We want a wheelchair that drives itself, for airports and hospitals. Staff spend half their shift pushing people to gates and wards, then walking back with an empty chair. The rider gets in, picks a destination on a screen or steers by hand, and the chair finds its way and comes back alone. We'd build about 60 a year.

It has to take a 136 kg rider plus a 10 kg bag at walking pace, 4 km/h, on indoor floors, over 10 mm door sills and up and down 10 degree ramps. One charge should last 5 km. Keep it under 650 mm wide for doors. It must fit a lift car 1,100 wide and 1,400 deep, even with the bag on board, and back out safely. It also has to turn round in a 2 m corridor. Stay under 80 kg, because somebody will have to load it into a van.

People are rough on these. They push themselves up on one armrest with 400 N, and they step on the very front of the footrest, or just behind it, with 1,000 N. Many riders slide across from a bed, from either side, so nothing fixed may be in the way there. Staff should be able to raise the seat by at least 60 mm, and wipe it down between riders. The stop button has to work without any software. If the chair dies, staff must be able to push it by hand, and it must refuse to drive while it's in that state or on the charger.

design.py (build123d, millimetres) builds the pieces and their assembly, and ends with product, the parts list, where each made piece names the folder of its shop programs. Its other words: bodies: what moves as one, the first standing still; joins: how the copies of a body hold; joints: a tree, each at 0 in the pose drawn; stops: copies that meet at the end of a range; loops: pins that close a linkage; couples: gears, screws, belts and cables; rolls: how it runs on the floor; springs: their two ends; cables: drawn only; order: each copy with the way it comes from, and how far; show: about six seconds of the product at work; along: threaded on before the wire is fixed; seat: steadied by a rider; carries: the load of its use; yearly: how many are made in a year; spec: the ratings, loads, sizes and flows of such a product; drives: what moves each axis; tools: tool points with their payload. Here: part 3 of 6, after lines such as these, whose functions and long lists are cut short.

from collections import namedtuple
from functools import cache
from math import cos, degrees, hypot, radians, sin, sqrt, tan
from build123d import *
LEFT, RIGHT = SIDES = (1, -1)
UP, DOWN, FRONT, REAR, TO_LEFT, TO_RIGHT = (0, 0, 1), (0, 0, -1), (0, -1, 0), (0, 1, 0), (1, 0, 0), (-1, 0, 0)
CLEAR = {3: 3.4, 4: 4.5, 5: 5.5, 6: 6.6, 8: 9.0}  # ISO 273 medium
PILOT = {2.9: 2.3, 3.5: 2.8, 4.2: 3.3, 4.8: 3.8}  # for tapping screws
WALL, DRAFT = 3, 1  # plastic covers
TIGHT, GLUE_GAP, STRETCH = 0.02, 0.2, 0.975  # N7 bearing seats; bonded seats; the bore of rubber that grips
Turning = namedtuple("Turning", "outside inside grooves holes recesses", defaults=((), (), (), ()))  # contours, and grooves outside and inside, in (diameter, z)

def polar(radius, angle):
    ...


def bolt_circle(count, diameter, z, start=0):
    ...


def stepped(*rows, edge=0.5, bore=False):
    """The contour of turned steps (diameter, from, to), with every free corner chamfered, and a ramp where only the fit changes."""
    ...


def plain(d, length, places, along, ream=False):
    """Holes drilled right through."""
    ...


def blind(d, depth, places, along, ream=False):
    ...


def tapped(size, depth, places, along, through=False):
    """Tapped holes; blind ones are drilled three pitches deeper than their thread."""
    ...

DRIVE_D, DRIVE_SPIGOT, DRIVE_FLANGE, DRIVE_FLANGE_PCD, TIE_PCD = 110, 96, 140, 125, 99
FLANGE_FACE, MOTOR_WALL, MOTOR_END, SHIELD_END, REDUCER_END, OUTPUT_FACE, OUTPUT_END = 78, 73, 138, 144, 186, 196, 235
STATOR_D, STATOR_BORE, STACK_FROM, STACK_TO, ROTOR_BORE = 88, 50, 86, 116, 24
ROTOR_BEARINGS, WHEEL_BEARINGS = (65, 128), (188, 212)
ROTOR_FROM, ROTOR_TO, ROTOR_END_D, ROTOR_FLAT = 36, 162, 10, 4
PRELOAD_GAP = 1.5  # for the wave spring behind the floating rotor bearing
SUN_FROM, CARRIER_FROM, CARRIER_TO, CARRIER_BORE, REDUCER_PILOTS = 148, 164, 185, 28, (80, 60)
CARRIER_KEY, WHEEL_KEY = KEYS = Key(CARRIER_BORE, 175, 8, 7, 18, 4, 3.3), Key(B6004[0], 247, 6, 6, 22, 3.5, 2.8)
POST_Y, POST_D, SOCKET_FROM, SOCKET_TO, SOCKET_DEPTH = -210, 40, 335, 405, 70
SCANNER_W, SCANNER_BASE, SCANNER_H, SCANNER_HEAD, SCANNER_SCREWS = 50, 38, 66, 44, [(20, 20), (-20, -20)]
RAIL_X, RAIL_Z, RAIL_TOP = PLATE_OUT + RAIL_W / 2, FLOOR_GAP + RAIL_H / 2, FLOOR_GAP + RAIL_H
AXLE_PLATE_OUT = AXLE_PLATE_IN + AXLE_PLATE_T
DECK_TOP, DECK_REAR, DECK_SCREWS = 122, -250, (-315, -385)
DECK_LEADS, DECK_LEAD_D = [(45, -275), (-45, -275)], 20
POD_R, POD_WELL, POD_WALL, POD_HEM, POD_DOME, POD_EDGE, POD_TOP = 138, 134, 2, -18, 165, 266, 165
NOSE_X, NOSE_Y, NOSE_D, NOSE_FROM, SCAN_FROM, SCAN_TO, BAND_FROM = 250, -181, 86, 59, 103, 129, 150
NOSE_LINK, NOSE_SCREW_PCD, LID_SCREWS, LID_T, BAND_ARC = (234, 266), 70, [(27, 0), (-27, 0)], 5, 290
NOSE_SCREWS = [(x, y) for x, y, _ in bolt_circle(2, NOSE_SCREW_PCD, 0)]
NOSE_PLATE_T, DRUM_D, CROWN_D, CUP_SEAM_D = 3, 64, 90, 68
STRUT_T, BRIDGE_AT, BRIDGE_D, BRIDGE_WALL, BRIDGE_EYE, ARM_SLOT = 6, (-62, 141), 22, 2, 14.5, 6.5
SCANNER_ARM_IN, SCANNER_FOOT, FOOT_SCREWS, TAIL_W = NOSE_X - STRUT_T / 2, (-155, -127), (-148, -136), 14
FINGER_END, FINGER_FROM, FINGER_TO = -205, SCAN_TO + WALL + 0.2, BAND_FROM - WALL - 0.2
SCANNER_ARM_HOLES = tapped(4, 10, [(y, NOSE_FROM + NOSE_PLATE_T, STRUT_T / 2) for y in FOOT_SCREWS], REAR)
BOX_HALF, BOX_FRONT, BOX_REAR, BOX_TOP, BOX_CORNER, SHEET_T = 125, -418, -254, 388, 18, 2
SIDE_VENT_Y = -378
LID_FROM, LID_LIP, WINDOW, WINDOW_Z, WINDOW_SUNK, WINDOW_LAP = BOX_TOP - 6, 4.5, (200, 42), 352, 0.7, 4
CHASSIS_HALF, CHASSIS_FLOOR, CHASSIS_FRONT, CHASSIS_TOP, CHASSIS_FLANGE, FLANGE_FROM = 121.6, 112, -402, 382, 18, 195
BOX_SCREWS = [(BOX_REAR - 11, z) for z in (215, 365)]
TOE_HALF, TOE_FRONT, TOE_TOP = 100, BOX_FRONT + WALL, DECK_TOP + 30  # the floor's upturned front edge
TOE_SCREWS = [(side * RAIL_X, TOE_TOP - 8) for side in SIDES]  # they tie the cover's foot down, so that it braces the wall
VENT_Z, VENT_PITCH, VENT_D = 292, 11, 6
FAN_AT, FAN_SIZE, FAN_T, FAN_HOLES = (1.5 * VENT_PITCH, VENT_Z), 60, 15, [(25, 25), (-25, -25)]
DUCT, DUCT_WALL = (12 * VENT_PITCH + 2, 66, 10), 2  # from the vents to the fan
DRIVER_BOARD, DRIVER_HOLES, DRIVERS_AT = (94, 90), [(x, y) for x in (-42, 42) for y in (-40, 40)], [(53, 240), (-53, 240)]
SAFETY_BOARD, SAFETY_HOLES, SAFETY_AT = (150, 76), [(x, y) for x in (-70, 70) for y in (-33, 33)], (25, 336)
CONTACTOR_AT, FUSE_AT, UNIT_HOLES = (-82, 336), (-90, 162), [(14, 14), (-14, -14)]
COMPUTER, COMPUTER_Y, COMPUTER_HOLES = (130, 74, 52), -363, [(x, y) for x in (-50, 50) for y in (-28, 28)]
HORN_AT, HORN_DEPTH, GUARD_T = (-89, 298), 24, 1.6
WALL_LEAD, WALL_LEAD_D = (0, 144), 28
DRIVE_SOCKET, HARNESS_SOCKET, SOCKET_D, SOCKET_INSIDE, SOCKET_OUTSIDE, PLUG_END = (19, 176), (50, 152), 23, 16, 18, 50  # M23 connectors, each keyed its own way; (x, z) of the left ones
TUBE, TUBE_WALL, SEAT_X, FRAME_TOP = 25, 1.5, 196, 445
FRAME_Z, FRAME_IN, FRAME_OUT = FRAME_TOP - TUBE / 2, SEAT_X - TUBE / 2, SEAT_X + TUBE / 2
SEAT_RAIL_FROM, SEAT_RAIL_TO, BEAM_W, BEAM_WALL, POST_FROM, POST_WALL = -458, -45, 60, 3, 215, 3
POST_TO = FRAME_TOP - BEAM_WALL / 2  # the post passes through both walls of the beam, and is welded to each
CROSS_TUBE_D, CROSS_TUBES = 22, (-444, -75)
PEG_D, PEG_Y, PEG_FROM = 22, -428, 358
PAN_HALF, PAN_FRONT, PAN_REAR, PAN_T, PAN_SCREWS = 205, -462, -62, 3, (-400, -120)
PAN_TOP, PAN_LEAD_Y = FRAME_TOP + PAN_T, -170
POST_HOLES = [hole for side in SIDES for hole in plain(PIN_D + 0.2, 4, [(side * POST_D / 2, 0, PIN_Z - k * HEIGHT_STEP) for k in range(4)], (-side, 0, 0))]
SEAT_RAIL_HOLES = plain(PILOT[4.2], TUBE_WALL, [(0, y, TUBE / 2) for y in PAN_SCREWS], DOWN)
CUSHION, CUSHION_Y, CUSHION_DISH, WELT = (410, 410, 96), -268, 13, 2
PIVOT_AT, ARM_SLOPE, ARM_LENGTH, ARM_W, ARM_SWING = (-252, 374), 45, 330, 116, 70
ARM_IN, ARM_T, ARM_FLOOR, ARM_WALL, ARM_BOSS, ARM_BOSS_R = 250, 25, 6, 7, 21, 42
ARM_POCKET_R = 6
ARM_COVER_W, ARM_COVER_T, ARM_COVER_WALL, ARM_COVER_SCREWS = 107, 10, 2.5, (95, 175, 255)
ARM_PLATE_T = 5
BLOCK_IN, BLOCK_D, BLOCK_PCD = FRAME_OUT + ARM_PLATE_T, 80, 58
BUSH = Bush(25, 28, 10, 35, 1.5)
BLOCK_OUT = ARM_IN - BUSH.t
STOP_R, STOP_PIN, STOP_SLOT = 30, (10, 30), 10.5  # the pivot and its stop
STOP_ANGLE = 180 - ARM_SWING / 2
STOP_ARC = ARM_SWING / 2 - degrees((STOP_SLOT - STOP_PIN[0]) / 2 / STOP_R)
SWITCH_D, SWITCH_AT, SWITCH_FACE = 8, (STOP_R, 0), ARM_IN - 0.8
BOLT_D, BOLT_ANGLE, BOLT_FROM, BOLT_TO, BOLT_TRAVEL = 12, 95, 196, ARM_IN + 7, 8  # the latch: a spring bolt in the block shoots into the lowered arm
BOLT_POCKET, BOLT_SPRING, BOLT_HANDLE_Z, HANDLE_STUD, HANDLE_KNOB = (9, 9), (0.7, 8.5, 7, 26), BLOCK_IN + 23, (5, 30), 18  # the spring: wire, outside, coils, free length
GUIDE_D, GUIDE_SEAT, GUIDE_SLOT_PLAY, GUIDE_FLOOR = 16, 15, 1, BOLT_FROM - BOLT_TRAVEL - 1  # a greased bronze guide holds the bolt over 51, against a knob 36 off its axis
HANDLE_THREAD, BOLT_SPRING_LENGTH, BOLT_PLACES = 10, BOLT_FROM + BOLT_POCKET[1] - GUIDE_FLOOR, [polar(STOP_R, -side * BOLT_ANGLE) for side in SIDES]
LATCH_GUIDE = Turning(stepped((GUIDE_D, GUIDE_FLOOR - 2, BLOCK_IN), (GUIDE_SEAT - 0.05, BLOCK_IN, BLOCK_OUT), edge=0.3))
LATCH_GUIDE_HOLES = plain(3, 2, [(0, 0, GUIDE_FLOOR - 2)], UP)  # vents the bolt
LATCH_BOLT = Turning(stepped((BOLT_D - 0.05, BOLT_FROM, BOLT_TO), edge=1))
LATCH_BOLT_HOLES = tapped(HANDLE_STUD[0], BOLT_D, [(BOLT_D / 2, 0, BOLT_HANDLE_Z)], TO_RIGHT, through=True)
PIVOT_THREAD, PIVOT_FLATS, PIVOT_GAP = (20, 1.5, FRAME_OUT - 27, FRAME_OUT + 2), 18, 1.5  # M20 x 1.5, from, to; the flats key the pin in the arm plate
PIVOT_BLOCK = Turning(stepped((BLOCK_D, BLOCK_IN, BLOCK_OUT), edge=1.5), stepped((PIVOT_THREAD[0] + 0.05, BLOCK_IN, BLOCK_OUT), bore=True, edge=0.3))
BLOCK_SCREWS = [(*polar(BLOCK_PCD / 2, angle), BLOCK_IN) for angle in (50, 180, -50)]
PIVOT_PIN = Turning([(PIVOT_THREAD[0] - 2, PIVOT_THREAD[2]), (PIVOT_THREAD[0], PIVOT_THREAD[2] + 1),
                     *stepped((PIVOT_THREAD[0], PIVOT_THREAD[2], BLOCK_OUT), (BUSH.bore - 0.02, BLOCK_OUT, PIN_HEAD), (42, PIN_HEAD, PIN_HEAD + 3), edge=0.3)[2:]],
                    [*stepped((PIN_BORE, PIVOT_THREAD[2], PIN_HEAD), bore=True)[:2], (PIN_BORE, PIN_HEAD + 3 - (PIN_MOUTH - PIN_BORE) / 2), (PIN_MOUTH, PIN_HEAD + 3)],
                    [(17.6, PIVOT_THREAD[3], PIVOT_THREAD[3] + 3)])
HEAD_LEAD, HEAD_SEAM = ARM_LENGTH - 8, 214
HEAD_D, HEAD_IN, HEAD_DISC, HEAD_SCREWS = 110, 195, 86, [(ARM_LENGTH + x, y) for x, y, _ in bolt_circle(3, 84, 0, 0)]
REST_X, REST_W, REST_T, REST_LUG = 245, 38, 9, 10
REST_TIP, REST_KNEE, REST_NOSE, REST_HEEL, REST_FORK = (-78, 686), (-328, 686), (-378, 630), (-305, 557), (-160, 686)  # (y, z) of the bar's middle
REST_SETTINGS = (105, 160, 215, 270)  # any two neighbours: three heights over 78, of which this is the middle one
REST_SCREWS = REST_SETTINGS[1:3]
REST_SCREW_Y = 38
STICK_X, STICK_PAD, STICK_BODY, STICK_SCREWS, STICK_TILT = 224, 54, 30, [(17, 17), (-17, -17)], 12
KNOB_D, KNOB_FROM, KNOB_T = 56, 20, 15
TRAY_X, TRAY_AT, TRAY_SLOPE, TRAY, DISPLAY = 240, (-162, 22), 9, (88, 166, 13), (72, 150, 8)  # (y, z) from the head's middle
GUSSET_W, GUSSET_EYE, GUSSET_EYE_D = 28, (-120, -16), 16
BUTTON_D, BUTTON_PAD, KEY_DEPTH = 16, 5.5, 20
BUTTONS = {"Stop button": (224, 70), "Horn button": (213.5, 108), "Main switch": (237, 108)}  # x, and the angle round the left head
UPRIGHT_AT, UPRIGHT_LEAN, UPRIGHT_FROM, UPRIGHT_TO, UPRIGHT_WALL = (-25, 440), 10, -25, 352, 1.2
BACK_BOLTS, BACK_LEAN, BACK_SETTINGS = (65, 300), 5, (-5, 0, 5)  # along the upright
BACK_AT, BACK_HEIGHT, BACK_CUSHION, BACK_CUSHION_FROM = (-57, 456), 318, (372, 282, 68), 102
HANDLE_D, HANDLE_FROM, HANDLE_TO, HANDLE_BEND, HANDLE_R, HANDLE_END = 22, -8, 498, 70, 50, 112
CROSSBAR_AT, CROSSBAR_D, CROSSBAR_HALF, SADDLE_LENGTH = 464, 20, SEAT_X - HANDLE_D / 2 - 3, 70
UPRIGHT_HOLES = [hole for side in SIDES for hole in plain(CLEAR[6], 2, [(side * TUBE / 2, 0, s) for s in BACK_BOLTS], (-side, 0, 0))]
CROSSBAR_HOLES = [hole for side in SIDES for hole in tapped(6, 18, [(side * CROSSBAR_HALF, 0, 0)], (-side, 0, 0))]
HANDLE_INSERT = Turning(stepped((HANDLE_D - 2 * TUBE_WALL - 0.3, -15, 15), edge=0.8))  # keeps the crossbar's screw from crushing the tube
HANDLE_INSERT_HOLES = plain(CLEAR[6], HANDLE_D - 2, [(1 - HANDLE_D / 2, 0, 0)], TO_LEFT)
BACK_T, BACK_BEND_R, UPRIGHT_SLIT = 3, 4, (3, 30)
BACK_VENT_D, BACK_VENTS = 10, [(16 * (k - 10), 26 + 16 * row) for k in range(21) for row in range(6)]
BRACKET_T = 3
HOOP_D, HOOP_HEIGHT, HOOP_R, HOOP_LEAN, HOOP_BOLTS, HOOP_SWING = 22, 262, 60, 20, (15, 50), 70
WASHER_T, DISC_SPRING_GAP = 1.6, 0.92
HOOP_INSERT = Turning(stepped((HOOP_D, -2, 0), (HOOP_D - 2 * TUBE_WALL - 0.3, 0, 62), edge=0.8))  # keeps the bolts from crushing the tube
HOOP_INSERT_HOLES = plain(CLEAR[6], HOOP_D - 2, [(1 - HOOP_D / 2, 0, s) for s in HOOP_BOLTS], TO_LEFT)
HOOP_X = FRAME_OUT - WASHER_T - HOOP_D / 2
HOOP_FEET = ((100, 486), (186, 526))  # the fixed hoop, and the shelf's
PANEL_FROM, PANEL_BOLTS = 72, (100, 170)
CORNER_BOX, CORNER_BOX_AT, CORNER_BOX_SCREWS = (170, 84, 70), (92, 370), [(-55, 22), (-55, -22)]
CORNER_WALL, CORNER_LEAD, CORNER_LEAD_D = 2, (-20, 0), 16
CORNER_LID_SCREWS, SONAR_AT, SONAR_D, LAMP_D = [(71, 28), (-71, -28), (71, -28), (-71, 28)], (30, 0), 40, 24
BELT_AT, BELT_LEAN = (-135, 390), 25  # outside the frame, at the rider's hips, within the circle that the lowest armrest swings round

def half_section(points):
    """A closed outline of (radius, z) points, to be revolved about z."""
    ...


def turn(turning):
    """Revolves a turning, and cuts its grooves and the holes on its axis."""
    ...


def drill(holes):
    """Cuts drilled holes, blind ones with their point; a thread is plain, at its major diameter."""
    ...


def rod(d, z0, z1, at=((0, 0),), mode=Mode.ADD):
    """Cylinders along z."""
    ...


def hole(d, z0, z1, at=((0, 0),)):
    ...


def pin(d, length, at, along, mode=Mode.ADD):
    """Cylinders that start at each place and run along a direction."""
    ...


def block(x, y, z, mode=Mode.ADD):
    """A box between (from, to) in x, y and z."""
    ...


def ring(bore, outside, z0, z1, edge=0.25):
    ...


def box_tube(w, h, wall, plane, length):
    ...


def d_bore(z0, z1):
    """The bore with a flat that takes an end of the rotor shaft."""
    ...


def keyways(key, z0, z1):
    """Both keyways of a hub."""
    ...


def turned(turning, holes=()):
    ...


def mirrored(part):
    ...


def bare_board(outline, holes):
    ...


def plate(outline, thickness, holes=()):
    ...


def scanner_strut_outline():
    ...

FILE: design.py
@cache
def make_scanner_strut():
    return plate(scanner_strut_outline(), STRUT_T)


@cache
def make_scanner_tube():
    return round_tube(BRIDGE_D, BRIDGE_WALL, AXLE_PLATE_OUT + STRUT_T, SCANNER_ARM_IN)


def scanner_arm_outline():
    (y, z), (toe, heel), sole, neck = BRIDGE_AT, SCANNER_FOOT, NOSE_FROM + NOSE_PLATE_T, NOSE_Y + 43
    with BuildSketch() as outline:
        Polygon((toe, sole), (heel, sole), (-98, 104), (y + 4, z - 12), (y, z + 12), (neck, FINGER_TO), (FINGER_END, FINGER_TO), (FINGER_END, FINGER_FROM), (neck, FINGER_FROM),
                (neck, 96), (toe, 80), align=None)
        fillet(outline.vertices(), 3)
        with Locations(BRIDGE_AT):
            Circle(BRIDGE_EYE)
    return outline.sketch


@cache
def make_scanner_arm():
    return plate(scanner_arm_outline(), STRUT_T, SCANNER_ARM_HOLES)


@cache
def make_light_band():
    r, gap = CROWN_D / 2, (360 - BAND_ARC) / 2 + 0.5
    with BuildPart() as band:
        section = half_section([(r - WALL, BAND_FROM), (r, BAND_FROM), (r, POD_TOP), (r - WALL, POD_TOP)])
        revolve(Rot(0, 0, 90 + gap) * section, Axis.Z, 360 - 2 * gap)
    return band.part


@cache
def make_pod_lid():
    with BuildPart() as lid:
        rod(CROWN_D, POD_TOP, POD_TOP + LID_T)
        fillet(lid.edges().filter_by(GeomType.CIRCLE).sort_by(Axis.Z)[-1], 3.5)
        r, gap = CROWN_D / 2 - WALL - 0.2, (360 - BAND_ARC) / 2 + 2
        lip = half_section([(r - 2, POD_TOP - 2), (r, POD_TOP - 2), (r, POD_TOP), (r - 2, POD_TOP)])
        revolve(Rot(0, 0, 90 + gap) * lip, Axis.Z, 360 - 2 * gap)
        hole(CLEAR[3] + 0.4, POD_TOP, POD_TOP + LID_T, LID_SCREWS)
        hole(7.5, POD_TOP + 2, POD_TOP + LID_T, LID_SCREWS)
    return lid.part


def scanner_plate_outline():
    with BuildSketch() as outline:
        Circle(NOSE_D / 2 - WALL - 0.3)
        RectangleRounded(TAIL_W, SCANNER_FOOT[1] - NOSE_Y - 1, 2, align=(Align.CENTER, Align.MIN))
        with Locations(*[(0, y - NOSE_Y) for y in FOOT_SCREWS]):
            Circle(CLEAR[4] / 2, mode=Mode.SUBTRACT)
        with Locations(*SCANNER_SCREWS):
            Circle(CLEAR[3] / 2, mode=Mode.SUBTRACT)
        with Locations(*NOSE_SCREWS):
            Circle(2, mode=Mode.SUBTRACT)
    return outline.sketch


@cache
def make_scanner_plate():
    return plate(scanner_plate_outline(), NOSE_PLATE_T)


# ---------------------------------------------------------------- Electronics housing
STANDOFFS = [(x + dx, z + dz) for (x, z), holes in ((DRIVERS_AT[0], DRIVER_HOLES), (DRIVERS_AT[1], DRIVER_HOLES), (SAFETY_AT, SAFETY_HOLES)) for dx, dz in holes]
CHASSIS_FLOOR_HOLES = ([(CLEAR[5], side * RAIL_X, y) for side in SIDES for y in DECK_SCREWS] + [(DECK_LEAD_D, *at) for at in DECK_LEADS]
                       + [(CLEAR[4], x, COMPUTER_Y + y) for x, y in COMPUTER_HOLES])
CHASSIS_WALL_HOLES = ([(4.2, *at) for at in STANDOFFS] + [(WALL_LEAD_D, *WALL_LEAD), (BUTTON_D + 0.2, *HORN_AT)]
                      + [(SOCKET_D + 0.2, side * x, z) for x, z in (DRIVE_SOCKET, HARNESS_SOCKET) for side in SIDES]
                      + [(CLEAR[4], x + dx, z + dz) for x, z in (CONTACTOR_AT, FUSE_AT) for dx, dz in UNIT_HOLES])


@cache
def make_electronics_chassis():
    with BuildPart() as chassis:
        with BuildSketch(Plane.YZ):
            with BuildLine():
                FilletPolyline((CHASSIS_FRONT, DECK_TOP), (BOX_REAR, DECK_TOP), (BOX_REAR, CHASSIS_TOP), radius=2 * SHEET_T)
                FilletPolyline((CHASSIS_FRONT, DECK_TOP + SHEET_T), (BOX_REAR - SHEET_T, DECK_TOP + SHEET_T), (BOX_REAR - SHEET_T, CHASSIS_TOP), radius=SHEET_T)
                Line((CHASSIS_FRONT, DECK_TOP), (CHASSIS_FRONT, DECK_TOP + SHEET_T))
                Line((BOX_REAR, CHASSIS_TOP), (BOX_REAR - SHEET_T, CHASSIS_TOP))
            make_face()
        extrude(amount=CHASSIS_FLOOR, both=True)
        with BuildSketch(Plane.YZ):  # the toe, behind the cover's foot
            with BuildLine():
                outside = FilletPolyline((CHASSIS_FRONT, DECK_TOP), (TOE_FRONT, DECK_TOP), (TOE_FRONT, TOE_TOP), radius=2 * SHEET_T)
                inside = FilletPolyline((CHASSIS_FRONT, DECK_TOP + SHEET_T), (TOE_FRONT + SHEET_T, DECK_TOP + SHEET_T), (TOE_FRONT + SHEET_T, TOE_TOP), radius=SHEET_T)
                Line(outside @ 0, inside @ 0)
                Line(outside @ 1, inside @ 1)
            make_face()
        extrude(amount=TOE_HALF, both=True)
        pin(PILOT[4.2], SHEET_T, [(x, TOE_FRONT, z) for x, z in TOE_SCREWS], REAR, Mode.SUBTRACT)
        with BuildSketch(Plane.XY.offset(FLANGE_FROM)):  # the wall's upper part, with a flange on each side
            with Locations((0, BOX_REAR - 50)):
                RectangleRounded(2 * CHASSIS_HALF, 100, 2 * SHEET_T)
                RectangleRounded(2 * (CHASSIS_HALF - SHEET_T), 100 - 2 * SHEET_T, SHEET_T, mode=Mode.SUBTRACT)
            with Locations((0, BOX_REAR)):
                Rectangle(300, 2 * CHASSIS_FLANGE, mode=Mode.INTERSECT)
        extrude(amount=CHASSIS_TOP - FLANGE_FROM)
        pin(PILOT[4.2], 2 * BOX_HALF, [(-BOX_HALF, *at) for at in BOX_SCREWS], TO_LEFT, Mode.SUBTRACT)
        for d, x, y in CHASSIS_FLOOR_HOLES:
            hole(d, DECK_TOP, DECK_TOP + SHEET_T, [(x, y)])
        for d, x, z in CHASSIS_WALL_HOLES:
            pin(d, SHEET_T, [(x, BOX_REAR, z)], FRONT, Mode.SUBTRACT)
    return chassis.part


def cover_plan(inset):
    """The housing's outline from above, drawn in at the front and sides."""
    with BuildSketch() as plan:
        with Locations((0, BOX_REAR)):
            Rectangle(2 * (BOX_HALF - inset), BOX_REAR - BOX_FRONT - inset, align=(Align.CENTER, Align.MAX))
        fillet(plan.vertices().group_by(Axis.Y)[0], BOX_CORNER - inset)
    return plan.sketch


def cover_front_holes():
    with BuildSketch() as holes:
        with Locations((0, VENT_Z)):
            with GridLocations(VENT_PITCH, VENT_PITCH, 19, 4):
                Circle(VENT_D / 2)
        with Locations((0, WINDOW_Z)):
            RectangleRounded(*WINDOW, 4)
        with Locations(*TOE_SCREWS):
            Circle(CLEAR[4] / 2)
    return holes.sketch


COVER_FOOT = DECK_TOP + 0.3
COVER_SIDE_HOLES = [(VENT_D, SIDE_VENT_Y + at.position.X, VENT_Z + at.position.Y) for at in GridLocations(VENT_PITCH, VENT_PITCH, 4, 4)] + [(CLEAR[4], *at) for at in BOX_SCREWS]


@cache
def make_electronics_cover():
    with BuildPart() as cover:
        extrude(Pos(0, 0, COVER_FOOT) * (cover_plan(0) - cover_plan(WALL)), amount=LID_FROM - COVER_FOOT, dir=UP)
        extrude(Plane.XZ.offset(-BOX_FRONT) * cover_front_holes(), amount=WALL, dir=REAR, mode=Mode.SUBTRACT)
        for d, y, z in COVER_SIDE_HOLES:
            pin(d, 2 * BOX_HALF, [(-BOX_HALF, y, z)], TO_LEFT, Mode.SUBTRACT)
    return cover.part


@cache
def make_cover_lid():
    """Its lip is bonded into the cover, and ends before the chassis' flanges."""
    with BuildPart() as lid:
        extrude(Pos(0, 0, LID_FROM) * cover_plan(0), amount=BOX_TOP - LID_FROM, dir=UP)
        fillet([e for e in lid.edges().group_by(Axis.Z)[-1] if e.center().Y < BOX_REAR - 1], 5.5)
        extrude(Pos(0, 0, LID_FROM) * cover_plan(WALL + GLUE_GAP), amount=LID_LIP, dir=DOWN)
        extrude(Pos(0, 0, BOX_TOP - WALL) * cover_plan(2 * WALL), amount=BOX_TOP - LID_FROM + LID_LIP, dir=DOWN, mode=Mode.SUBTRACT)
        block((-BOX_HALF, BOX_HALF), (BOX_REAR - CHASSIS_FLANGE - 2, BOX_REAR), (LID_FROM - LID_LIP, LID_FROM), Mode.SUBTRACT)
        block((WALL - BOX_HALF, BOX_HALF - WALL), (BOX_REAR - CHASSIS_FLANGE - 2, BOX_REAR), (LID_FROM, LID_FROM + 2), Mode.SUBTRACT)
    return lid.part


@cache
def make_cover_panel():
    """The sunk panel above the vents, with the fan's duct hanging from it; z = 0 is the cover's inner face, and y is the height."""
    width, height, depth = DUCT
    posts = [(FAN_AT[0] + x, FAN_AT[1] + z) for x, z in FAN_HOLES]
    with BuildPart() as panel:
        with BuildSketch():
            with Locations((0, WINDOW_Z)):
                RectangleRounded(WINDOW[0] - 2 * GLUE_GAP, WINDOW[1] - 2 * GLUE_GAP, 4)
        extrude(amount=WALL - WINDOW_SUNK)
        with BuildSketch():
            with Locations((0, WINDOW_Z - WINDOW_LAP / 2)):
                RectangleRounded(WINDOW[0] + 2 * WINDOW_LAP, WINDOW[1] + 3 * WINDOW_LAP, 4)
        extrude(amount=-DUCT_WALL)
        with BuildSketch():
            with Locations(FAN_AT):
                RectangleRounded(width, height, 4)
        extrude(amount=-depth)
        with BuildSketch():
            with Locations(FAN_AT):
                RectangleRounded(width - 2 * DUCT_WALL, height - 2 * DUCT_WALL, 2)
        extrude(amount=DUCT_WALL - depth, mode=Mode.SUBTRACT)
        rod(8, -depth, 0, posts)
        hole(FAN_SIZE - 3, -depth, DUCT_WALL - depth, [FAN_AT])
        hole(PILOT[3.5], -depth, 0, posts)
    return panel.part


@cache
def make_driver_board():
    return bare_board(DRIVER_BOARD, DRIVER_HOLES)


@cache
def make_safety_board():
    return bare_board(SAFETY_BOARD, SAFETY_HOLES)

# ---------------------------------------------------------------- Seat frame: what lies under the cushion
def round_tube(d, wall, z0, z1, holes=()):
    with BuildPart() as tube:
        rod(d, z0, z1)
        hole(d - 2 * wall, z0, z1)
        drill(holes)
    return tube.part


@cache
def make_seat_post():
    return round_tube(POST_D, POST_WALL, POST_FROM, POST_TO, POST_HOLES)


SEAT_BEAM_HOLES = plain(POST_D, TUBE, [(0, 0, TUBE / 2)], DOWN) + plain(6, BEAM_WALL, [(FRAME_IN - 30, 0, -TUBE / 2)], UP)  # the small one vents the welds


@cache
def make_seat_beam():
    with BuildPart() as beam:
        box_tube(BEAM_W, TUBE, BEAM_WALL, Plane.YZ.offset(-FRAME_IN), 2 * FRAME_IN)
        drill(SEAT_BEAM_HOLES)
    return beam.part


@cache
def make_seat_rail():
    with BuildPart() as rail:
        box_tube(TUBE, TUBE, TUBE_WALL, Plane.XZ.offset(-SEAT_RAIL_TO), SEAT_RAIL_TO - SEAT_RAIL_FROM)
        drill(SEAT_RAIL_HOLES)
    return rail.part


CROSS_TUBE_HOLES = plain(4, 2, [(CROSS_TUBE_D / 2, 0, 0)], TO_RIGHT)  # vents the welds


@cache
def make_cross_tube():
    return round_tube(CROSS_TUBE_D, TUBE_WALL, -FRAME_IN, FRAME_IN, CROSS_TUBE_HOLES)


@cache
def make_seat_peg():
    return round_tube(PEG_D, TUBE_WALL, PEG_FROM, FRAME_TOP)


@cache
def make_upright():
    width, length = UPRIGHT_SLIT
    with BuildPart() as upright:
        add(round_tube(TUBE, UPRIGHT_WALL, UPRIGHT_FROM, UPRIGHT_TO, UPRIGHT_HOLES))
        with BuildSketch(Plane.XZ):  # lets the collar squeeze the tube onto the handle
            with Locations((0, UPRIGHT_TO)):
                SlotOverall(2 * length, width, rotation=90)
        extrude(amount=-TUBE, mode=Mode.SUBTRACT)
    return upright.part


def on_arm(along, across):
    """(y, z) of a place given along the lowered arm from its pivot, and across it."""
    c, s = cos(radians(ARM_SLOPE)), sin(radians(ARM_SLOPE))
    return PIVOT_AT[0] - along * c + across * s, PIVOT_AT[1] + along * s + across * c


def arm_plate_outline():
    y, z = PIVOT_AT
    with BuildSketch() as outline:
        Polygon((y - 62, FRAME_TOP - 4), (y - 62, FRAME_Z - 16), (y - BLOCK_D / 2, z - 8), (y + BLOCK_D / 2, z - 8), (y + 72, FRAME_Z - 16), (y + 72, FRAME_TOP - 4), align=None)
        fillet(outline.vertices().group_by(Axis.Y)[-1], 5)
        with Locations(PIVOT_AT):
            Circle(BLOCK_D / 2 + 1.5)
        with BuildSketch(mode=Mode.PRIVATE) as keyed:
            Circle(PIVOT_THREAD[0] / 2 + 0.2)
            Rectangle(PIVOT_FLATS + 0.3, 2 * PIVOT_FLATS, rotation=-ARM_SLOPE, mode=Mode.INTERSECT)
        with Locations(PIVOT_AT):
            add(keyed.sketch, mode=Mode.SUBTRACT)
        with Locations(*[on_arm(u, v) for u, v, _ in BLOCK_SCREWS]):
            Circle(CLEAR[6] / 2, mode=Mode.SUBTRACT)
        with Locations(on_arm(*SWITCH_AT)):
            Circle(SWITCH_D / 2 + 0.5, mode=Mode.SUBTRACT)
        with Locations(on_arm(*polar(STOP_R, BOLT_ANGLE))):
            Circle(GUIDE_D / 2 + 0.5, mode=Mode.SUBTRACT)
    return outline.sketch


@cache
def make_arm_plate():
    return plate(arm_plate_outline(), ARM_PLATE_T)


def on_hoop(foot, along):
    y, z = polar(along, 90 - HOOP_LEAN)
    return foot[0] + y, foot[1] + z


SHELF_PIVOT = on_hoop(HOOP_FEET[1], HOOP_BOLTS[1])
CORNER_BOX_BOLTS = [(CORNER_BOX_AT[0] + y, CORNER_BOX_AT[1] + z) for y, z in CORNER_BOX_SCREWS]


def rear_bracket_outline():
    lever, slack = HOOP_BOLTS[1] - HOOP_BOLTS[0], degrees((CLEAR[6] - 6) / 2 / (HOOP_BOLTS[1] - HOOP_BOLTS[0]))
    (y, z), (tab, low) = SHELF_PIVOT, CORNER_BOX_BOLTS[1]
    with BuildSketch() as outline:
        Polygon((-160, FRAME_Z - 9), (BELT_AT[0] - 14, BELT_AT[1] - 16), (BELT_AT[0] + 14, BELT_AT[1] - 16), (BELT_AT[0] + 30, FRAME_Z - 46), (tab - 13, FRAME_Z - 46),
                (tab - 13, low - 12), (tab + 13, low - 12), (tab + 13, 440), (118, 486), (y - 4, z - 45), (y + 14, z + 13),
                (y - 44, z + 13), (106, 545), (84, 506), (-6, 486), (-45, FRAME_Z + 9), (-160, FRAME_Z + 9), align=None)
        fillet(outline.vertices(), 6)
        with Locations(*[on_hoop(HOOP_FEET[0], s) for s in HOOP_BOLTS], SHELF_PIVOT):
            Circle(CLEAR[6] / 2, mode=Mode.SUBTRACT)
        with Locations(*CORNER_BOX_BOLTS):
            Circle(CLEAR[4] / 2, mode=Mode.SUBTRACT)
        with Locations(BELT_AT):
            Circle(CLEAR[8] / 2, mode=Mode.SUBTRACT)
        SlotArc(CenterArc(SHELF_PIVOT, lever, 270 - HOOP_LEAN - HOOP_SWING + slack, HOOP_SWING - 2 * slack, mode=Mode.PRIVATE), CLEAR[6], mode=Mode.SUBTRACT)
    return outline.sketch


@cache
def make_rear_bracket():
    return plate(rear_bracket_outline(), BRACKET_T)


def seat_pan_outline():
    with BuildSketch() as outline:
        with Locations((0, (PAN_FRONT + PAN_REAR) / 2)):
            RectangleRounded(2 * PAN_HALF, PAN_REAR - PAN_FRONT, 20)
        with Locations(*[(side * SEAT_X, y) for side in SIDES for y in PAN_SCREWS]):
            Circle(CLEAR[4] / 2, mode=Mode.SUBTRACT)
        with Locations((0, PAN_LEAD_Y)):  # for the seat switch's lead
            Circle(9, mode=Mode.SUBTRACT)
    return outline.sketch


@cache
def make_seat_pan():
    return plate(seat_pan_outline(), PAN_T)


def cushion(size, corners, edge, seam, draft=2):
    """A pad on z = 0 with drafted sides and a rounded top, whose border ends in a welt at the seam; corners: the radii at -y and at +y."""
    w, d, h = size
    with BuildPart() as pad:
        for inset, top, radius in ((0, seam, 0.75 * WELT), (WELT, h, edge)):
            with BuildSketch() as plan:
                Rectangle(w - 2 * inset, d - 2 * inset)
                fillet(plan.vertices().group_by(Axis.Y)[0], corners[0] - inset)
                fillet(plan.vertices().group_by(Axis.Y)[-1], corners[1] - inset)
            layer = extrude(amount=top, taper=draft, mode=Mode.PRIVATE)
            add(layer.solid().fillet(radius, layer.edges().group_by(Axis.Z)[-1]))
    return pad.part


def hollow(width, depth, top):
    """A shallow trough along y, to cut a cushion with."""
    r = (width ** 2 / 4 + depth ** 2) / (2 * depth)
    return Cylinder(r, 600, rotation=(90, 0, 0), mode=Mode.PRIVATE).moved(Pos(0, 0, top - depth + r))


@cache
def make_seat_cushion():
    with BuildPart() as seat:
        add(cushion(CUSHION, (45, 35), 20, 75))
        add(hollow(310, CUSHION_DISH, CUSHION[2]), mode=Mode.SUBTRACT)
        hole(11, 0, 4, [(side * SEAT_X, y - CUSHION_Y) for side in SIDES for y in PAN_SCREWS])
    return seat.part


@cache
def make_back_cushion():
    with BuildPart() as back:
        add(cushion(BACK_CUSHION, (70, 105), 40, 32))
        add(hollow(280, 14, BACK_CUSHION[2]), mode=Mode.SUBTRACT)
    return back.part


def on_upright(along):
    y, z = polar(along, 90 - UPRIGHT_LEAN)
    return UPRIGHT_AT[0] + y, UPRIGHT_AT[1] + z


def back_flange_holes():
    """(height on the shell, depth behind its face) of the pivot hole and the three setting holes."""
    (y0, z0), span = on_upright(BACK_BOLTS[0]), BACK_BOLTS[1] - BACK_BOLTS[0]
    dy, dz = y0 - BACK_AT[0], z0 - BACK_AT[1]
    c, s = cos(radians(BACK_LEAN)), sin(radians(BACK_LEAN))
    height, depth = dz * c + dy * s, dy * c - dz * s
    return [(height, depth)] + [(height + a, depth + b) for a, b in (polar(span, UPRIGHT_LEAN - BACK_LEAN + k) for k in BACK_SETTINGS)]


BACK_FLANGE = [(0, 45), (250, 90), (BACK_HEIGHT - 15, 90), (BACK_HEIGHT, 75)]  # its free edge


@cache
def make_back_shell():
    """Its face lies on z = 0, y runs up it, and the flanges point to -z."""
    with BuildPart() as shell:
        with BuildSketch(Plane.XZ) as section:
            with Locations((0, -60)):
                RectangleRounded(2 * FRAME_IN, 120, BACK_BEND_R + BACK_T)
                RectangleRounded(2 * (FRAME_IN - BACK_T), 120 - 2 * BACK_T, BACK_BEND_R, mode=Mode.SUBTRACT)
        extrude(amount=-BACK_HEIGHT)
        with BuildSketch(Plane.YZ):
            Polygon((0, 0), *[(up, -depth) for up, depth in BACK_FLANGE], (BACK_HEIGHT, 0), align=None)
            with Locations(*[(up, -depth) for up, depth in back_flange_holes()]):
                Circle(CLEAR[6] / 2, mode=Mode.SUBTRACT)
        extrude(amount=FRAME_IN + 1, both=True, mode=Mode.INTERSECT)
        hole(BACK_VENT_D, -BACK_T, 0, BACK_VENTS)
    return shell.part


# ---------------------------------------------------------------- Arms
PIVOT_BLOCK_HOLES = (tapped(6, 14, BLOCK_SCREWS, UP) + plain(SWITCH_D + GLUE_GAP, BLOCK_OUT - BLOCK_IN, [(*SWITCH_AT, BLOCK_OUT)], DOWN)
                     + plain(GUIDE_SEAT, BLOCK_OUT - BLOCK_IN, [(*at, BLOCK_OUT) for at in BOLT_PLACES], DOWN, ream=True)
                     + blind(STOP_PIN[0] + GLUE_GAP / 2, 21, [(*polar(STOP_R, side * STOP_ANGLE), BLOCK_OUT) for side in SIDES], DOWN))  # one of each pair serves either side


def handle_slot(play=0.2):
    """x runs along the bolt, from the slot's middle; in the block its ends stop the handle's stud."""
    with BuildSketch() as slot:
        SlotCenterToCenter(BOLT_TRAVEL - 0.2, HANDLE_STUD[0] + play)
    return slot.sketch


@cache
def make_latch_guide():
    with BuildPart() as guide:
        turn(LATCH_GUIDE)
        hole(BOLT_D, GUIDE_FLOOR, BLOCK_OUT)
        drill(LATCH_GUIDE_HOLES)
        extrude(Plane((0, 0, BOLT_HANDLE_Z - BOLT_TRAVEL / 2), x_dir=UP, z_dir=TO_LEFT) * handle_slot(GUIDE_SLOT_PLAY), amount=GUIDE_D, mode=Mode.SUBTRACT)
    return guide.part


@cache
def make_pivot_block():
    with BuildPart() as pivot:
        turn(PIVOT_BLOCK)
        drill(PIVOT_BLOCK_HOLES)
        for x, y in BOLT_PLACES:
            extrude(Plane((x, y, BOLT_HANDLE_Z - BOLT_TRAVEL / 2), x_dir=UP, z_dir=(x, y, 0)) * handle_slot(), amount=BLOCK_D / 2, mode=Mode.SUBTRACT)
    return pivot.part


@cache
def make_pivot_pin():
    with BuildPart() as pivot:
        turn(PIVOT_PIN)
        for way in (1, -1):
            block((way * PIVOT_FLATS / 2, way * PIVOT_FLATS), (-PIVOT_FLATS, PIVOT_FLATS), (PIVOT_THREAD[2], BLOCK_IN + 1), Mode.SUBTRACT)
    return pivot.part


@cache
def make_latch_bolt():
    with BuildPart() as bolt:
        turn(LATCH_BOLT)
        hole(BOLT_POCKET[0], BOLT_FROM, BOLT_FROM + BOLT_POCKET[1])
        drill(LATCH_BOLT_HOLES)
    return bolt.part


@cache
def make_latch_spring():
    return round_tube(BOLT_SPRING[1], BOLT_SPRING[0], 0, BOLT_SPRING_LENGTH)


def arm_outline(width):
    with BuildSketch() as outline:
        with Locations((ARM_LENGTH / 2, 0)):
            SlotCenterToCenter(ARM_LENGTH, width)
    return outline.sketch


def arm_deep_pocket():
    with BuildSketch() as pocket:
        add(arm_outline(ARM_W - 2 * ARM_WALL))
        with Locations((ARM_BOSS_R - 100, 0)):
            Rectangle(200, 200, mode=Mode.SUBTRACT)
        fillet(pocket.vertices().group_by(Axis.X)[0], ARM_POCKET_R)
    return pocket.sketch


def arm_stop_slot():
    with BuildSketch() as slot:
        SlotArc(CenterArc((0, 0), STOP_R, 180 - STOP_ARC, 2 * STOP_ARC, mode=Mode.PRIVATE), STOP_SLOT)
    return slot.sketch


ARM_FLOOR_HOLES = [(CLEAR[4], [(x, 0) for x in ARM_COVER_SCREWS] + HEAD_SCREWS), (CLEAR[6], [(x, side * REST_SCREW_Y) for x in REST_SETTINGS for side in SIDES]), (16, [(HEAD_LEAD, 0)]),
                   (10, [SWITCH_AT]), (BOLT_D + 0.2, BOLT_PLACES)]  # for screws, for the head's leads, the arm switch's window, and the latch


@cache
def make_arm_beam():
    """z = 0 is its inner face; it is the same on both sides."""
    with BuildPart() as beam:
        extrude(arm_outline(ARM_W), amount=ARM_T)
        chamfer(beam.edges().group_by(Axis.Z)[-1], 2)
        extrude(Pos(0, 0, ARM_BOSS) * arm_outline(ARM_W - 2 * ARM_WALL), amount=ARM_T, mode=Mode.SUBTRACT)
        extrude(Pos(0, 0, ARM_FLOOR) * arm_deep_pocket(), amount=ARM_T, mode=Mode.SUBTRACT)
        extrude(arm_stop_slot(), amount=ARM_T, mode=Mode.SUBTRACT)
        hole(BUSH.outside, 0, ARM_T)
        for d, places in ARM_FLOOR_HOLES:
            hole(d, 0, ARM_T, places)
    return beam.part


def pillow(inset):
    """The arm cover's outside or, with a wall as inset, the room in it: a quarter ellipse run round the arm's middle line."""
    half, brow = ARM_COVER_W / 2 - inset, ARM_T + 2
    with BuildSketch(Plane.YZ) as section:
        with Locations((0, brow)):
            Ellipse(half, ARM_COVER_T - 2 - inset)
            Rectangle(half, ARM_COVER_T, align=(Align.MIN, Align.MIN), mode=Mode.INTERSECT)
    other = mirror(section.sketch, Plane.XZ, mode=Mode.PRIVATE)
    with BuildPart() as body:
        extrude(Pos(0, 0, ARM_T) * arm_outline(2 * half), amount=brow - ARM_T)
        extrude(section.sketch, amount=ARM_LENGTH, dir=TO_LEFT)
        extrude(other, amount=ARM_LENGTH, dir=TO_LEFT)
        revolve(section.sketch, Axis.Z, 180)
        revolve(Pos(ARM_LENGTH, 0) * other, Axis((ARM_LENGTH, 0, 0), UP), 180)
    return body.part


@cache
def make_arm_cover():
    ceiling = ARM_T + ARM_COVER_T - ARM_COVER_WALL
    with BuildPart() as cover:
        add(pillow(0))
        add(pillow(ARM_COVER_WALL), mode=Mode.SUBTRACT)
        with Locations(*[(x, 0, ARM_FLOOR) for x in ARM_COVER_SCREWS]):  # bosses, cored to the wall
            Cone(3.8, 4.1, ceiling + 0.5 - ARM_FLOOR, align=(Align.CENTER, Align.CENTER, Align.MIN))
            Cone(PILOT[4.2] / 2 + 0.1, PILOT[4.2] / 2 - 0.15, ceiling - ARM_FLOOR, align=(Align.CENTER, Align.CENTER, Align.MIN), mode=Mode.SUBTRACT)
    return cover.part


REST_HOLES = tapped(6, REST_LUG, [(REST_LUG / 2, *on_arm(x, REST_SCREW_Y)) for x in REST_SCREWS], TO_RIGHT, through=True)


def armrest_casting():
    def loop(by, corner):
        with BuildSketch() as outline:
            Polygon(REST_FORK, REST_KNEE, REST_NOSE, REST_HEEL, align=None)
            offset(amount=by, kind=Kind.INTERSECTION)
            fillet(outline.vertices(), corner)
        return outline.sketch

    with BuildPart() as rest:
        with BuildSketch(Plane.YZ) as side:
            add(loop(REST_T / 2, 14 + REST_T))
            with Locations(((REST_TIP[0] + REST_KNEE[0] + 30) / 2, REST_TIP[1])):
                Rectangle(REST_TIP[0] - REST_KNEE[0] - 30, REST_T)
            fillet(side.vertices().sort_by_distance((REST_FORK[0] - 25, REST_TIP[1] - REST_T))[0], 4)
            add(loop(-REST_T / 2, 14), mode=Mode.SUBTRACT)
        extrude(amount=REST_W / 2, both=True)
        fillet(rest.edges().filter_by(Axis.Z).group_by(Axis.Y)[-1], 15)
        with BuildSketch(Plane.YZ) as lug:
            (near, far), low = REST_SCREWS, REST_SCREW_Y - 12  # its front corner is cut back for the head
            Polygon(on_arm(near - 14, low), on_arm(far + 7, low), on_arm(far + 39, low + 38), on_arm(far + 39, 92), on_arm(near + 19, 92), on_arm(near - 14, low + 22), align=None)
            fillet(lug.vertices().sort_by(Axis((0, 0, 0), (1, 1, 0)))[:4], 8)
        extrude(amount=REST_LUG / 2, both=True)
    return rest.part


@cache
def make_armrest():
    with BuildPart() as rest:
        add(armrest_casting())
        drill(REST_HOLES)
    return rest.part


HEAD_AT = on_arm(ARM_LENGTH, 0)
HEAD_BOSSES = [(y - HEAD_AT[0], z - HEAD_AT[1]) for y, z in (on_arm(*at) for at in HEAD_SCREWS)]


def head_drum():
    """The left drum's outside, about its middle; x is the distance from the chair's middle plane."""
    r = HEAD_D / 2
    with BuildPart() as drum:
        with BuildSketch():
            with BuildLine():
                FilletPolyline((ARM_IN, r), (HEAD_IN + 4, r), (HEAD_IN + 1, HEAD_DISC / 2 + 2), radius=8)
                Polyline((HEAD_IN + 1, HEAD_DISC / 2 + 2), (HEAD_IN + 2.5, HEAD_DISC / 2 + 1.5), (HEAD_IN + 2.5, HEAD_DISC / 2), (HEAD_IN, HEAD_DISC / 2 - 2),
                         (HEAD_IN, 0), (ARM_IN, 0), (ARM_IN, r))
            make_face()
            with Locations((HEAD_SEAM, r)):
                Circle(0.7, mode=Mode.SUBTRACT)
        revolve(axis=Axis.X)
    return drum.part


def hollow_head():
    pin(HEAD_D - 2 * WALL - 2, ARM_IN - HEAD_IN - 6, [(ARM_IN, 0, 0)], TO_RIGHT, Mode.SUBTRACT)
    pin(12, ARM_IN - HEAD_IN - 5, [(ARM_IN, *at) for at in HEAD_BOSSES], TO_RIGHT)
    pin(PILOT[4.2], 16, [(ARM_IN, *at) for at in HEAD_BOSSES], TO_RIGHT, Mode.SUBTRACT)


@cache
def make_joystick_head():
    with BuildPart() as head:
        add(head_drum())
        hollow_head()
        with BuildSketch(Plane.XY.offset(STICK_PAD - 12)):
            with Locations((STICK_X, 0)):
                RectangleRounded(46, 46, 6)
        extrude(amount=12)
        block((HEAD_IN, ARM_IN), (-30, 30), (STICK_PAD, HEAD_D), Mode.SUBTRACT)
        hole(STICK_BODY + 0.5, 20, STICK_PAD, [(STICK_X, 0)])
        hole(PILOT[2.9], STICK_PAD - 10, STICK_PAD, [(STICK_X + x, y) for x, y in STICK_SCREWS])
    return mirrored(head.part)


TRAY_PLANE = Plane((TRAY_X, *TRAY_AT), x_dir=TO_LEFT, z_dir=(0, sin(radians(TRAY_SLOPE)), cos(radians(TRAY_SLOPE))))
BUTTON_PLANES = {name: Plane((x, *polar(HEAD_D / 2 - 1, angle)), x_dir=TO_LEFT, z_dir=(0, *polar(1, angle))) for name, (x, angle) in BUTTONS.items()}


@cache
def make_display_head():
    with BuildPart() as bracket:
        with BuildSketch(Plane.YZ.offset(TRAY_X - 36)) as side:
            Polygon((-20, -46), (-82, -46), (-92, 22), (-20, 38), align=None)
        extrude(amount=72)
        fillet(bracket.edges(), 5)
        with BuildSketch(Plane.YZ.offset(TRAY_X - GUSSET_W / 2)):  # gusset
            Polygon((-70, -42), (-130, -36), (-190, 29), (-70, 10), align=None)
        extrude(amount=GUSSET_W)
    with BuildPart() as tray:
        with BuildSketch(TRAY_PLANE):
            RectangleRounded(*TRAY[:2], 12)
        extrude(amount=TRAY[2])
        fillet(tray.faces().sort_by(Axis(TRAY_PLANE.origin, TRAY_PLANE.z_dir))[0].edges(), 5)
    with BuildPart() as head:
        add(bracket.part)
        add(tray.part)
        pin(ARM_W + 1, 50, [(ARM_IN, 0, 0)], TO_LEFT, Mode.SUBTRACT)
        block((ARM_IN, 300), (-48, 0), (-70, 0), Mode.SUBTRACT)
        add(head_drum())
        for x0, x1, room in ((TRAY_X - 32, ARM_IN - WALL, [(-24, -42), (-78, -42), (-85, 12), (-80, 19), (-24, 32)]), (ARM_IN - WALL, TRAY_X + 32, [(-62, -42), (-78, -42), (-85, 12), (-62, 20)]),
                             (TRAY_X - 11, TRAY_X + 11, [(-70, -38), (-128, -33), (-176, 20), (-70, 4)])):
            with BuildSketch(Plane.YZ.offset(x0)):
                Polygon(*room, align=None)
            extrude(amount=x1 - x0, dir=TO_LEFT, mode=Mode.SUBTRACT)
        for d, mode in ((GUSSET_EYE_D + 2 * WALL, Mode.ADD), (GUSSET_EYE_D, Mode.SUBTRACT)):
            pin(d, GUSSET_W, [(TRAY_X - GUSSET_W / 2, *GUSSET_EYE)], TO_LEFT, mode)
        hollow_head()
        with BuildSketch(TRAY_PLANE.offset(TRAY[2] - DISPLAY[2] - 0.1)):
            RectangleRounded(DISPLAY[0] + 0.6, DISPLAY[1] + 0.6, 8)
        extrude(amount=20, mode=Mode.SUBTRACT)
        pin(12, 48, [(TRAY_X - 8, -60, 4)], (0, -1, 0.3), Mode.SUBTRACT)  # for the display's lead
        for face in BUTTON_PLANES.values():  # a flat pad for each button
            pin(22.5, BUTTON_PAD, [face.origin], -face.z_dir)
            pin(22.5, 5, [face.origin], face.z_dir, Mode.SUBTRACT)
            pin(BUTTON_D + 0.3, 10, [face.origin], -face.z_dir, Mode.SUBTRACT)
    return head.part


@cache
def make_joystick_knob():
    with BuildPart() as knob:
        rod(KNOB_D, KNOB_FROM, KNOB_FROM + KNOB_T)
        fillet(knob.edges().filter_by(GeomType.CIRCLE).sort_by(Axis.Z)[-1], 10)
        fillet(knob.edges().filter_by(GeomType.CIRCLE).sort_by(Axis.Z)[0], 4)
        hole(6 + GLUE_GAP, KNOB_FROM, KNOB_FROM + 12)
    return knob.part


# ---------------------------------------------------------------- Push frame and luggage shelf
def bent_tube(d, wall, corners, radius, holes):
    with BuildPart() as tube:
        with BuildLine() as path:
            FilletPolyline(*corners, radius=radius)
        with BuildSketch(Plane(corners[0], z_dir=UP)):
            Circle(d / 2)
            Circle(d / 2 - wall, mode=Mode.SUBTRACT)
        sweep(path=path.wire())
        for size, at, along in holes:
            pin(size, 2 * d, [Vector(at) - Vector(along) * d], along, Mode.SUBTRACT)
    return tube.part


HANDLE_HOLES = (*BACK_BOLTS, CROSSBAR_AT)
HOOP_HOLES = [(6.1, HOOP_BOLTS[0], TO_LEFT), (CLEAR[6], HOOP_BOLTS[1], TO_LEFT), *[(CLEAR[5], s, REAR) for s in PANEL_BOLTS]]
HANDLE_KNEE = HANDLE_TO + HANDLE_R * tan(radians(HANDLE_BEND / 2))
HANDLE_WAY = (0, *polar(1, 90 - HANDLE_BEND))
HANDLE_TIP = tuple(Vector(0, 0, HANDLE_KNEE) + Vector(HANDLE_WAY) * (HANDLE_KNEE - HANDLE_TO + HANDLE_END))


@cache
def make_handle():
    return bent_tube(HANDLE_D, TUBE_WALL, [(0, 0, HANDLE_FROM), (0, 0, HANDLE_KNEE), HANDLE_TIP], HANDLE_R, [(CLEAR[6], (0, 0, s), TO_LEFT) for s in HANDLE_HOLES])


@cache
def make_hoop():
    corners = [(-HOOP_X, 0, 0), (-HOOP_X, 0, HOOP_HEIGHT), (HOOP_X, 0, HOOP_HEIGHT), (HOOP_X, 0, 0)]
    return bent_tube(HOOP_D, TUBE_WALL, corners, HOOP_R, [(d, (side * HOOP_X, 0, s), along) for side in SIDES for d, s, along in HOOP_HOLES])


@cache
def make_hoop_insert():
    return turned(HOOP_INSERT, HOOP_INSERT_HOLES)


@cache
def make_handle_insert():
    return turned(HANDLE_INSERT, HANDLE_INSERT_HOLES)


@cache
def make_crossbar():
    with BuildPart() as bar:
        pin(CROSSBAR_D, 2 * CROSSBAR_HALF, [(-CROSSBAR_HALF, 0, 0)], TO_LEFT)
        drill(CROSSBAR_HOLES)
    return bar.part


@cache
def make_saddle():
    """Seats the crossbar on a handle, whose middle is the origin."""
    seat = SEAT_X - CROSSBAR_HALF
    with BuildPart() as saddle:
        turn(Turning(stepped((30, 4, seat + SADDLE_LENGTH), edge=2), [(CLEAR[6], 4), (CLEAR[6], seat), (CROSSBAR_D + 0.3, seat), (CROSSBAR_D + 0.3, seat + SADDLE_LENGTH)]))
        pin(HANDLE_D, 40, [(0, -20, 0)], REAR, Mode.SUBTRACT)
    return saddle.part


def shelf_outline():
    with BuildSketch() as outline:
        with Locations((0, (PANEL_FROM + HOOP_HEIGHT + 6) / 2)):
            Rectangle(2 * HOOP_X + 16, HOOP_HEIGHT + 6 - PANEL_FROM)
        fillet(outline.vertices().group_by(Axis.Y)[-1], HOOP_R + 7)
        fillet(outline.vertices().group_by(Axis.Y)[0], 8)
        with Locations(*[(side * HOOP_X, s) for side in SIDES for s in PANEL_BOLTS]):
            Circle(CLEAR[5] / 2, mode=Mode.SUBTRACT)
    return outline.sketch


@cache
def make_shelf_plate():
    return plate(shelf_outline(), SHEET_T)


@cache
def make_end_panel():
    return plate(shelf_outline(), WALL)


def sensor_box_body(inset):
    """The box's outside or, with a wall as inset, the room in it."""
    length, height, depth = CORNER_BOX
    with BuildPart() as body:
        with BuildSketch(Plane.XY.offset(-depth)):
            RectangleRounded(length - 2 * inset, height - 2 * inset, 8 - inset)
        extrude(amount=depth - inset)
        fillet(body.edges().group_by(Axis.Z)[-1], 3 - inset)
    return body.part


@cache
def make_sensor_box():
    """z = 0 is its outer face, x points to the rear; it is the same on both sides."""
    length, _, depth = CORNER_BOX
    with BuildPart() as box:
        add(sensor_box_body(0))
        add(sensor_box_body(CORNER_WALL), mode=Mode.SUBTRACT)
        rod(8.6, -CORNER_WALL, -depth, CORNER_LID_SCREWS)  # bosses
        rod(9, -CORNER_WALL, -17, CORNER_BOX_SCREWS)
        rod(SONAR_D + 4, -CORNER_WALL, -12, [SONAR_AT])
        hole(PILOT[3.5], -depth, 14 - depth, CORNER_LID_SCREWS)
        hole(PILOT[4.2], 0, -15, CORNER_BOX_SCREWS)
        hole(SONAR_D + GLUE_GAP, -12, 0, [SONAR_AT])
        pin(LAMP_D + GLUE_GAP, 5, [(length / 2, 0, -depth / 2)], TO_RIGHT, Mode.SUBTRACT)
    return box.part


def sensor_lid_outline():
    with BuildSketch() as outline:
        RectangleRounded(*CORNER_BOX[:2], 8)
        with Locations(*CORNER_LID_SCREWS):
            Circle(2, mode=Mode.SUBTRACT)
        with Locations(CORNER_LEAD):
            Circle(CORNER_LEAD_D / 2, mode=Mode.SUBTRACT)
    return outline.sketch


@cache
def make_sensor_lid():
    return plate(sensor_lid_outline(), SHEET_T)


# ---------------------------------------------------------------- Bought parts, to their catalogue sizes
HEADS = {"ISO4762": {3: (5.5, 3), 4: (7, 4), 5: (8.5, 5), 6: (10, 6), 8: (13, 8)},
         "ISO7380": {3: (5.7, 1.65), 4: (7.6, 2.2), 5: (9.5, 2.75), 6: (10.5, 3.3), 8: (14, 4.4)},
         "ISO7380-2": {6: (13.6, 3.3)},
         "TAPPING": {2.9: (5.5, 2.4), 3.5: (6.6, 2.9), 4.2: (8, 3.5), 4.8: (9.1, 4)}}
NUTS = {"ISO7040 M5": (5, 8, 6.2), "ISO7040 M6": (6, 10, 7), "ISO10511 M20x1.5": (20, 30, 24)}
BEARING_SPRING, PIVOT_SPRING = "wave spring 22 x 27.5, free height 3, 60 N at 1.5", "wave spring 26 x 40, free height 3, 100 N at 1.5"
# wave washers are drawn flat, and wave springs as rings of their fitted height
WASHERS = {"NYLON M6": (6.4, 12, WASHER_T), "DIN137 M6": (6.4, 12, 0.5), BEARING_SPRING: (22, 27.5, PRELOAD_GAP), PIVOT_SPRING: (26, 40, PIVOT_GAP),
           "friction washer PA6 6.4 x 30": (6.4, 30, WASHER_T), "large washer DIN 7349 M8": (8.4, 21, 4),
           "large washer ISO 7093 M6": (6.4, 18, WASHER_T), "large washer DIN 440 M8": (9, 28, 3)}


@cache
def make_fastener(name):
    with BuildPart() as part:
        if name in WASHERS:
            bore, outside, t = WASHERS[name]
            rod(outside, 0, t)
            hole(bore, 0, t)
        elif name in NUTS:
            d, flats, height = NUTS[name]
            with BuildSketch():
                RegularPolygon(flats / 2, 6, major_radius=False)
                Circle(d / 2, mode=Mode.SUBTRACT)
            extrude(amount=height)
        else:
            standard, size = name.split()
            d, length = map(float, size.lstrip("M").split("x"))
            across, high = HEADS[standard][d]
            tip = (0.1 * d, 0.8 * d) if standard == "TAPPING" else (0.4 * d, 0.5)
            crown = [(across / 2, 0.9 * high), (0.45 * across, high)] if standard == "ISO4762" else [(across / 2, 0.2 * high), (0.42 * across, 0.6 * high), (0.25 * across, high)]
            revolve(half_section([(0, -length), (tip[0], -length), (d / 2, tip[1] - length), (d / 2, 0), (across / 2, 0), *crown, (0, high)]), Axis.Z)
            with BuildSketch(Plane.XY.offset(high)):
                RegularPolygon(0.21 * across, 6)
            extrude(amount=-high / 2, mode=Mode.SUBTRACT)
    return part.part


@cache
def make_ring(bore, outside, z0, z1):
    """A bearing ring, seal, bush or sleeve."""
    with BuildPart() as part:
        ring(bore, outside, z0, z1)
    return part.part


def make_inner_ring(size):
    return make_ring(size[0], size[0] + 0.32 * (size[1] - size[0]), 0, size[2])


def make_outer_ring(size):
    return make_ring(size[0] + 0.32 * (size[1] - size[0]) + 0.5, size[1], 0, size[2])


@cache
def make_plain(*rows):
    """A round unit from steps (diameter, from, to)."""
    return turned(Turning(stepped(*rows)))


@cache
def make_stator():
    with BuildPart() as stator:
        ring(STATOR_BORE, STATOR_D, STACK_FROM, STACK_TO)
        with PolarLocations(34, 12):  # the coils' heads
            with Locations((0, 0, (STACK_FROM + STACK_TO) / 2)):
                Box(12, 13, STACK_TO - STACK_FROM + 16)
    return stator.part

@cache
def make_reducer_ring():
    with BuildPart() as gear:
        turn(Turning(stepped((DRIVE_D, SHIELD_END, REDUCER_END), (REDUCER_PILOTS[1], REDUCER_END, WHEEL_BEARINGS[0])),
                     stepped((REDUCER_PILOTS[0], SHIELD_END, SUN_FROM - 1.2), (30, SUN_FROM - 1.2, SUN_FROM - 0.2), (76, SUN_FROM - 0.2, 181), (44, 181, WHEEL_BEARINGS[0]), edge=0.3, bore=True)))
        hole(CLEAR[5], SHIELD_END, REDUCER_END, bolt_circle(6, TIE_PCD, 0))
    return gear.part


@cache
def make_reducer_sun():
    with BuildPart() as sun:
        rod(19, SUN_FROM, ROTOR_TO)
        d_bore(SUN_FROM, ROTOR_TO)
    return sun.part


@cache
def make_reducer_carrier():
    with BuildPart() as carrier:
        rod(72, CARRIER_FROM, 180)
        rod(42, 180, CARRIER_TO)
        rod(27, SUN_FROM, CARRIER_FROM - 1, bolt_circle(3, 47, 0))  # planets
        rod(8, CARRIER_FROM - 1, CARRIER_FROM, bolt_circle(3, 47, 0))
        hole(CARRIER_BORE, CARRIER_FROM, CARRIER_TO)
        keyways(CARRIER_KEY, CARRIER_FROM, CARRIER_TO)
    return carrier.part
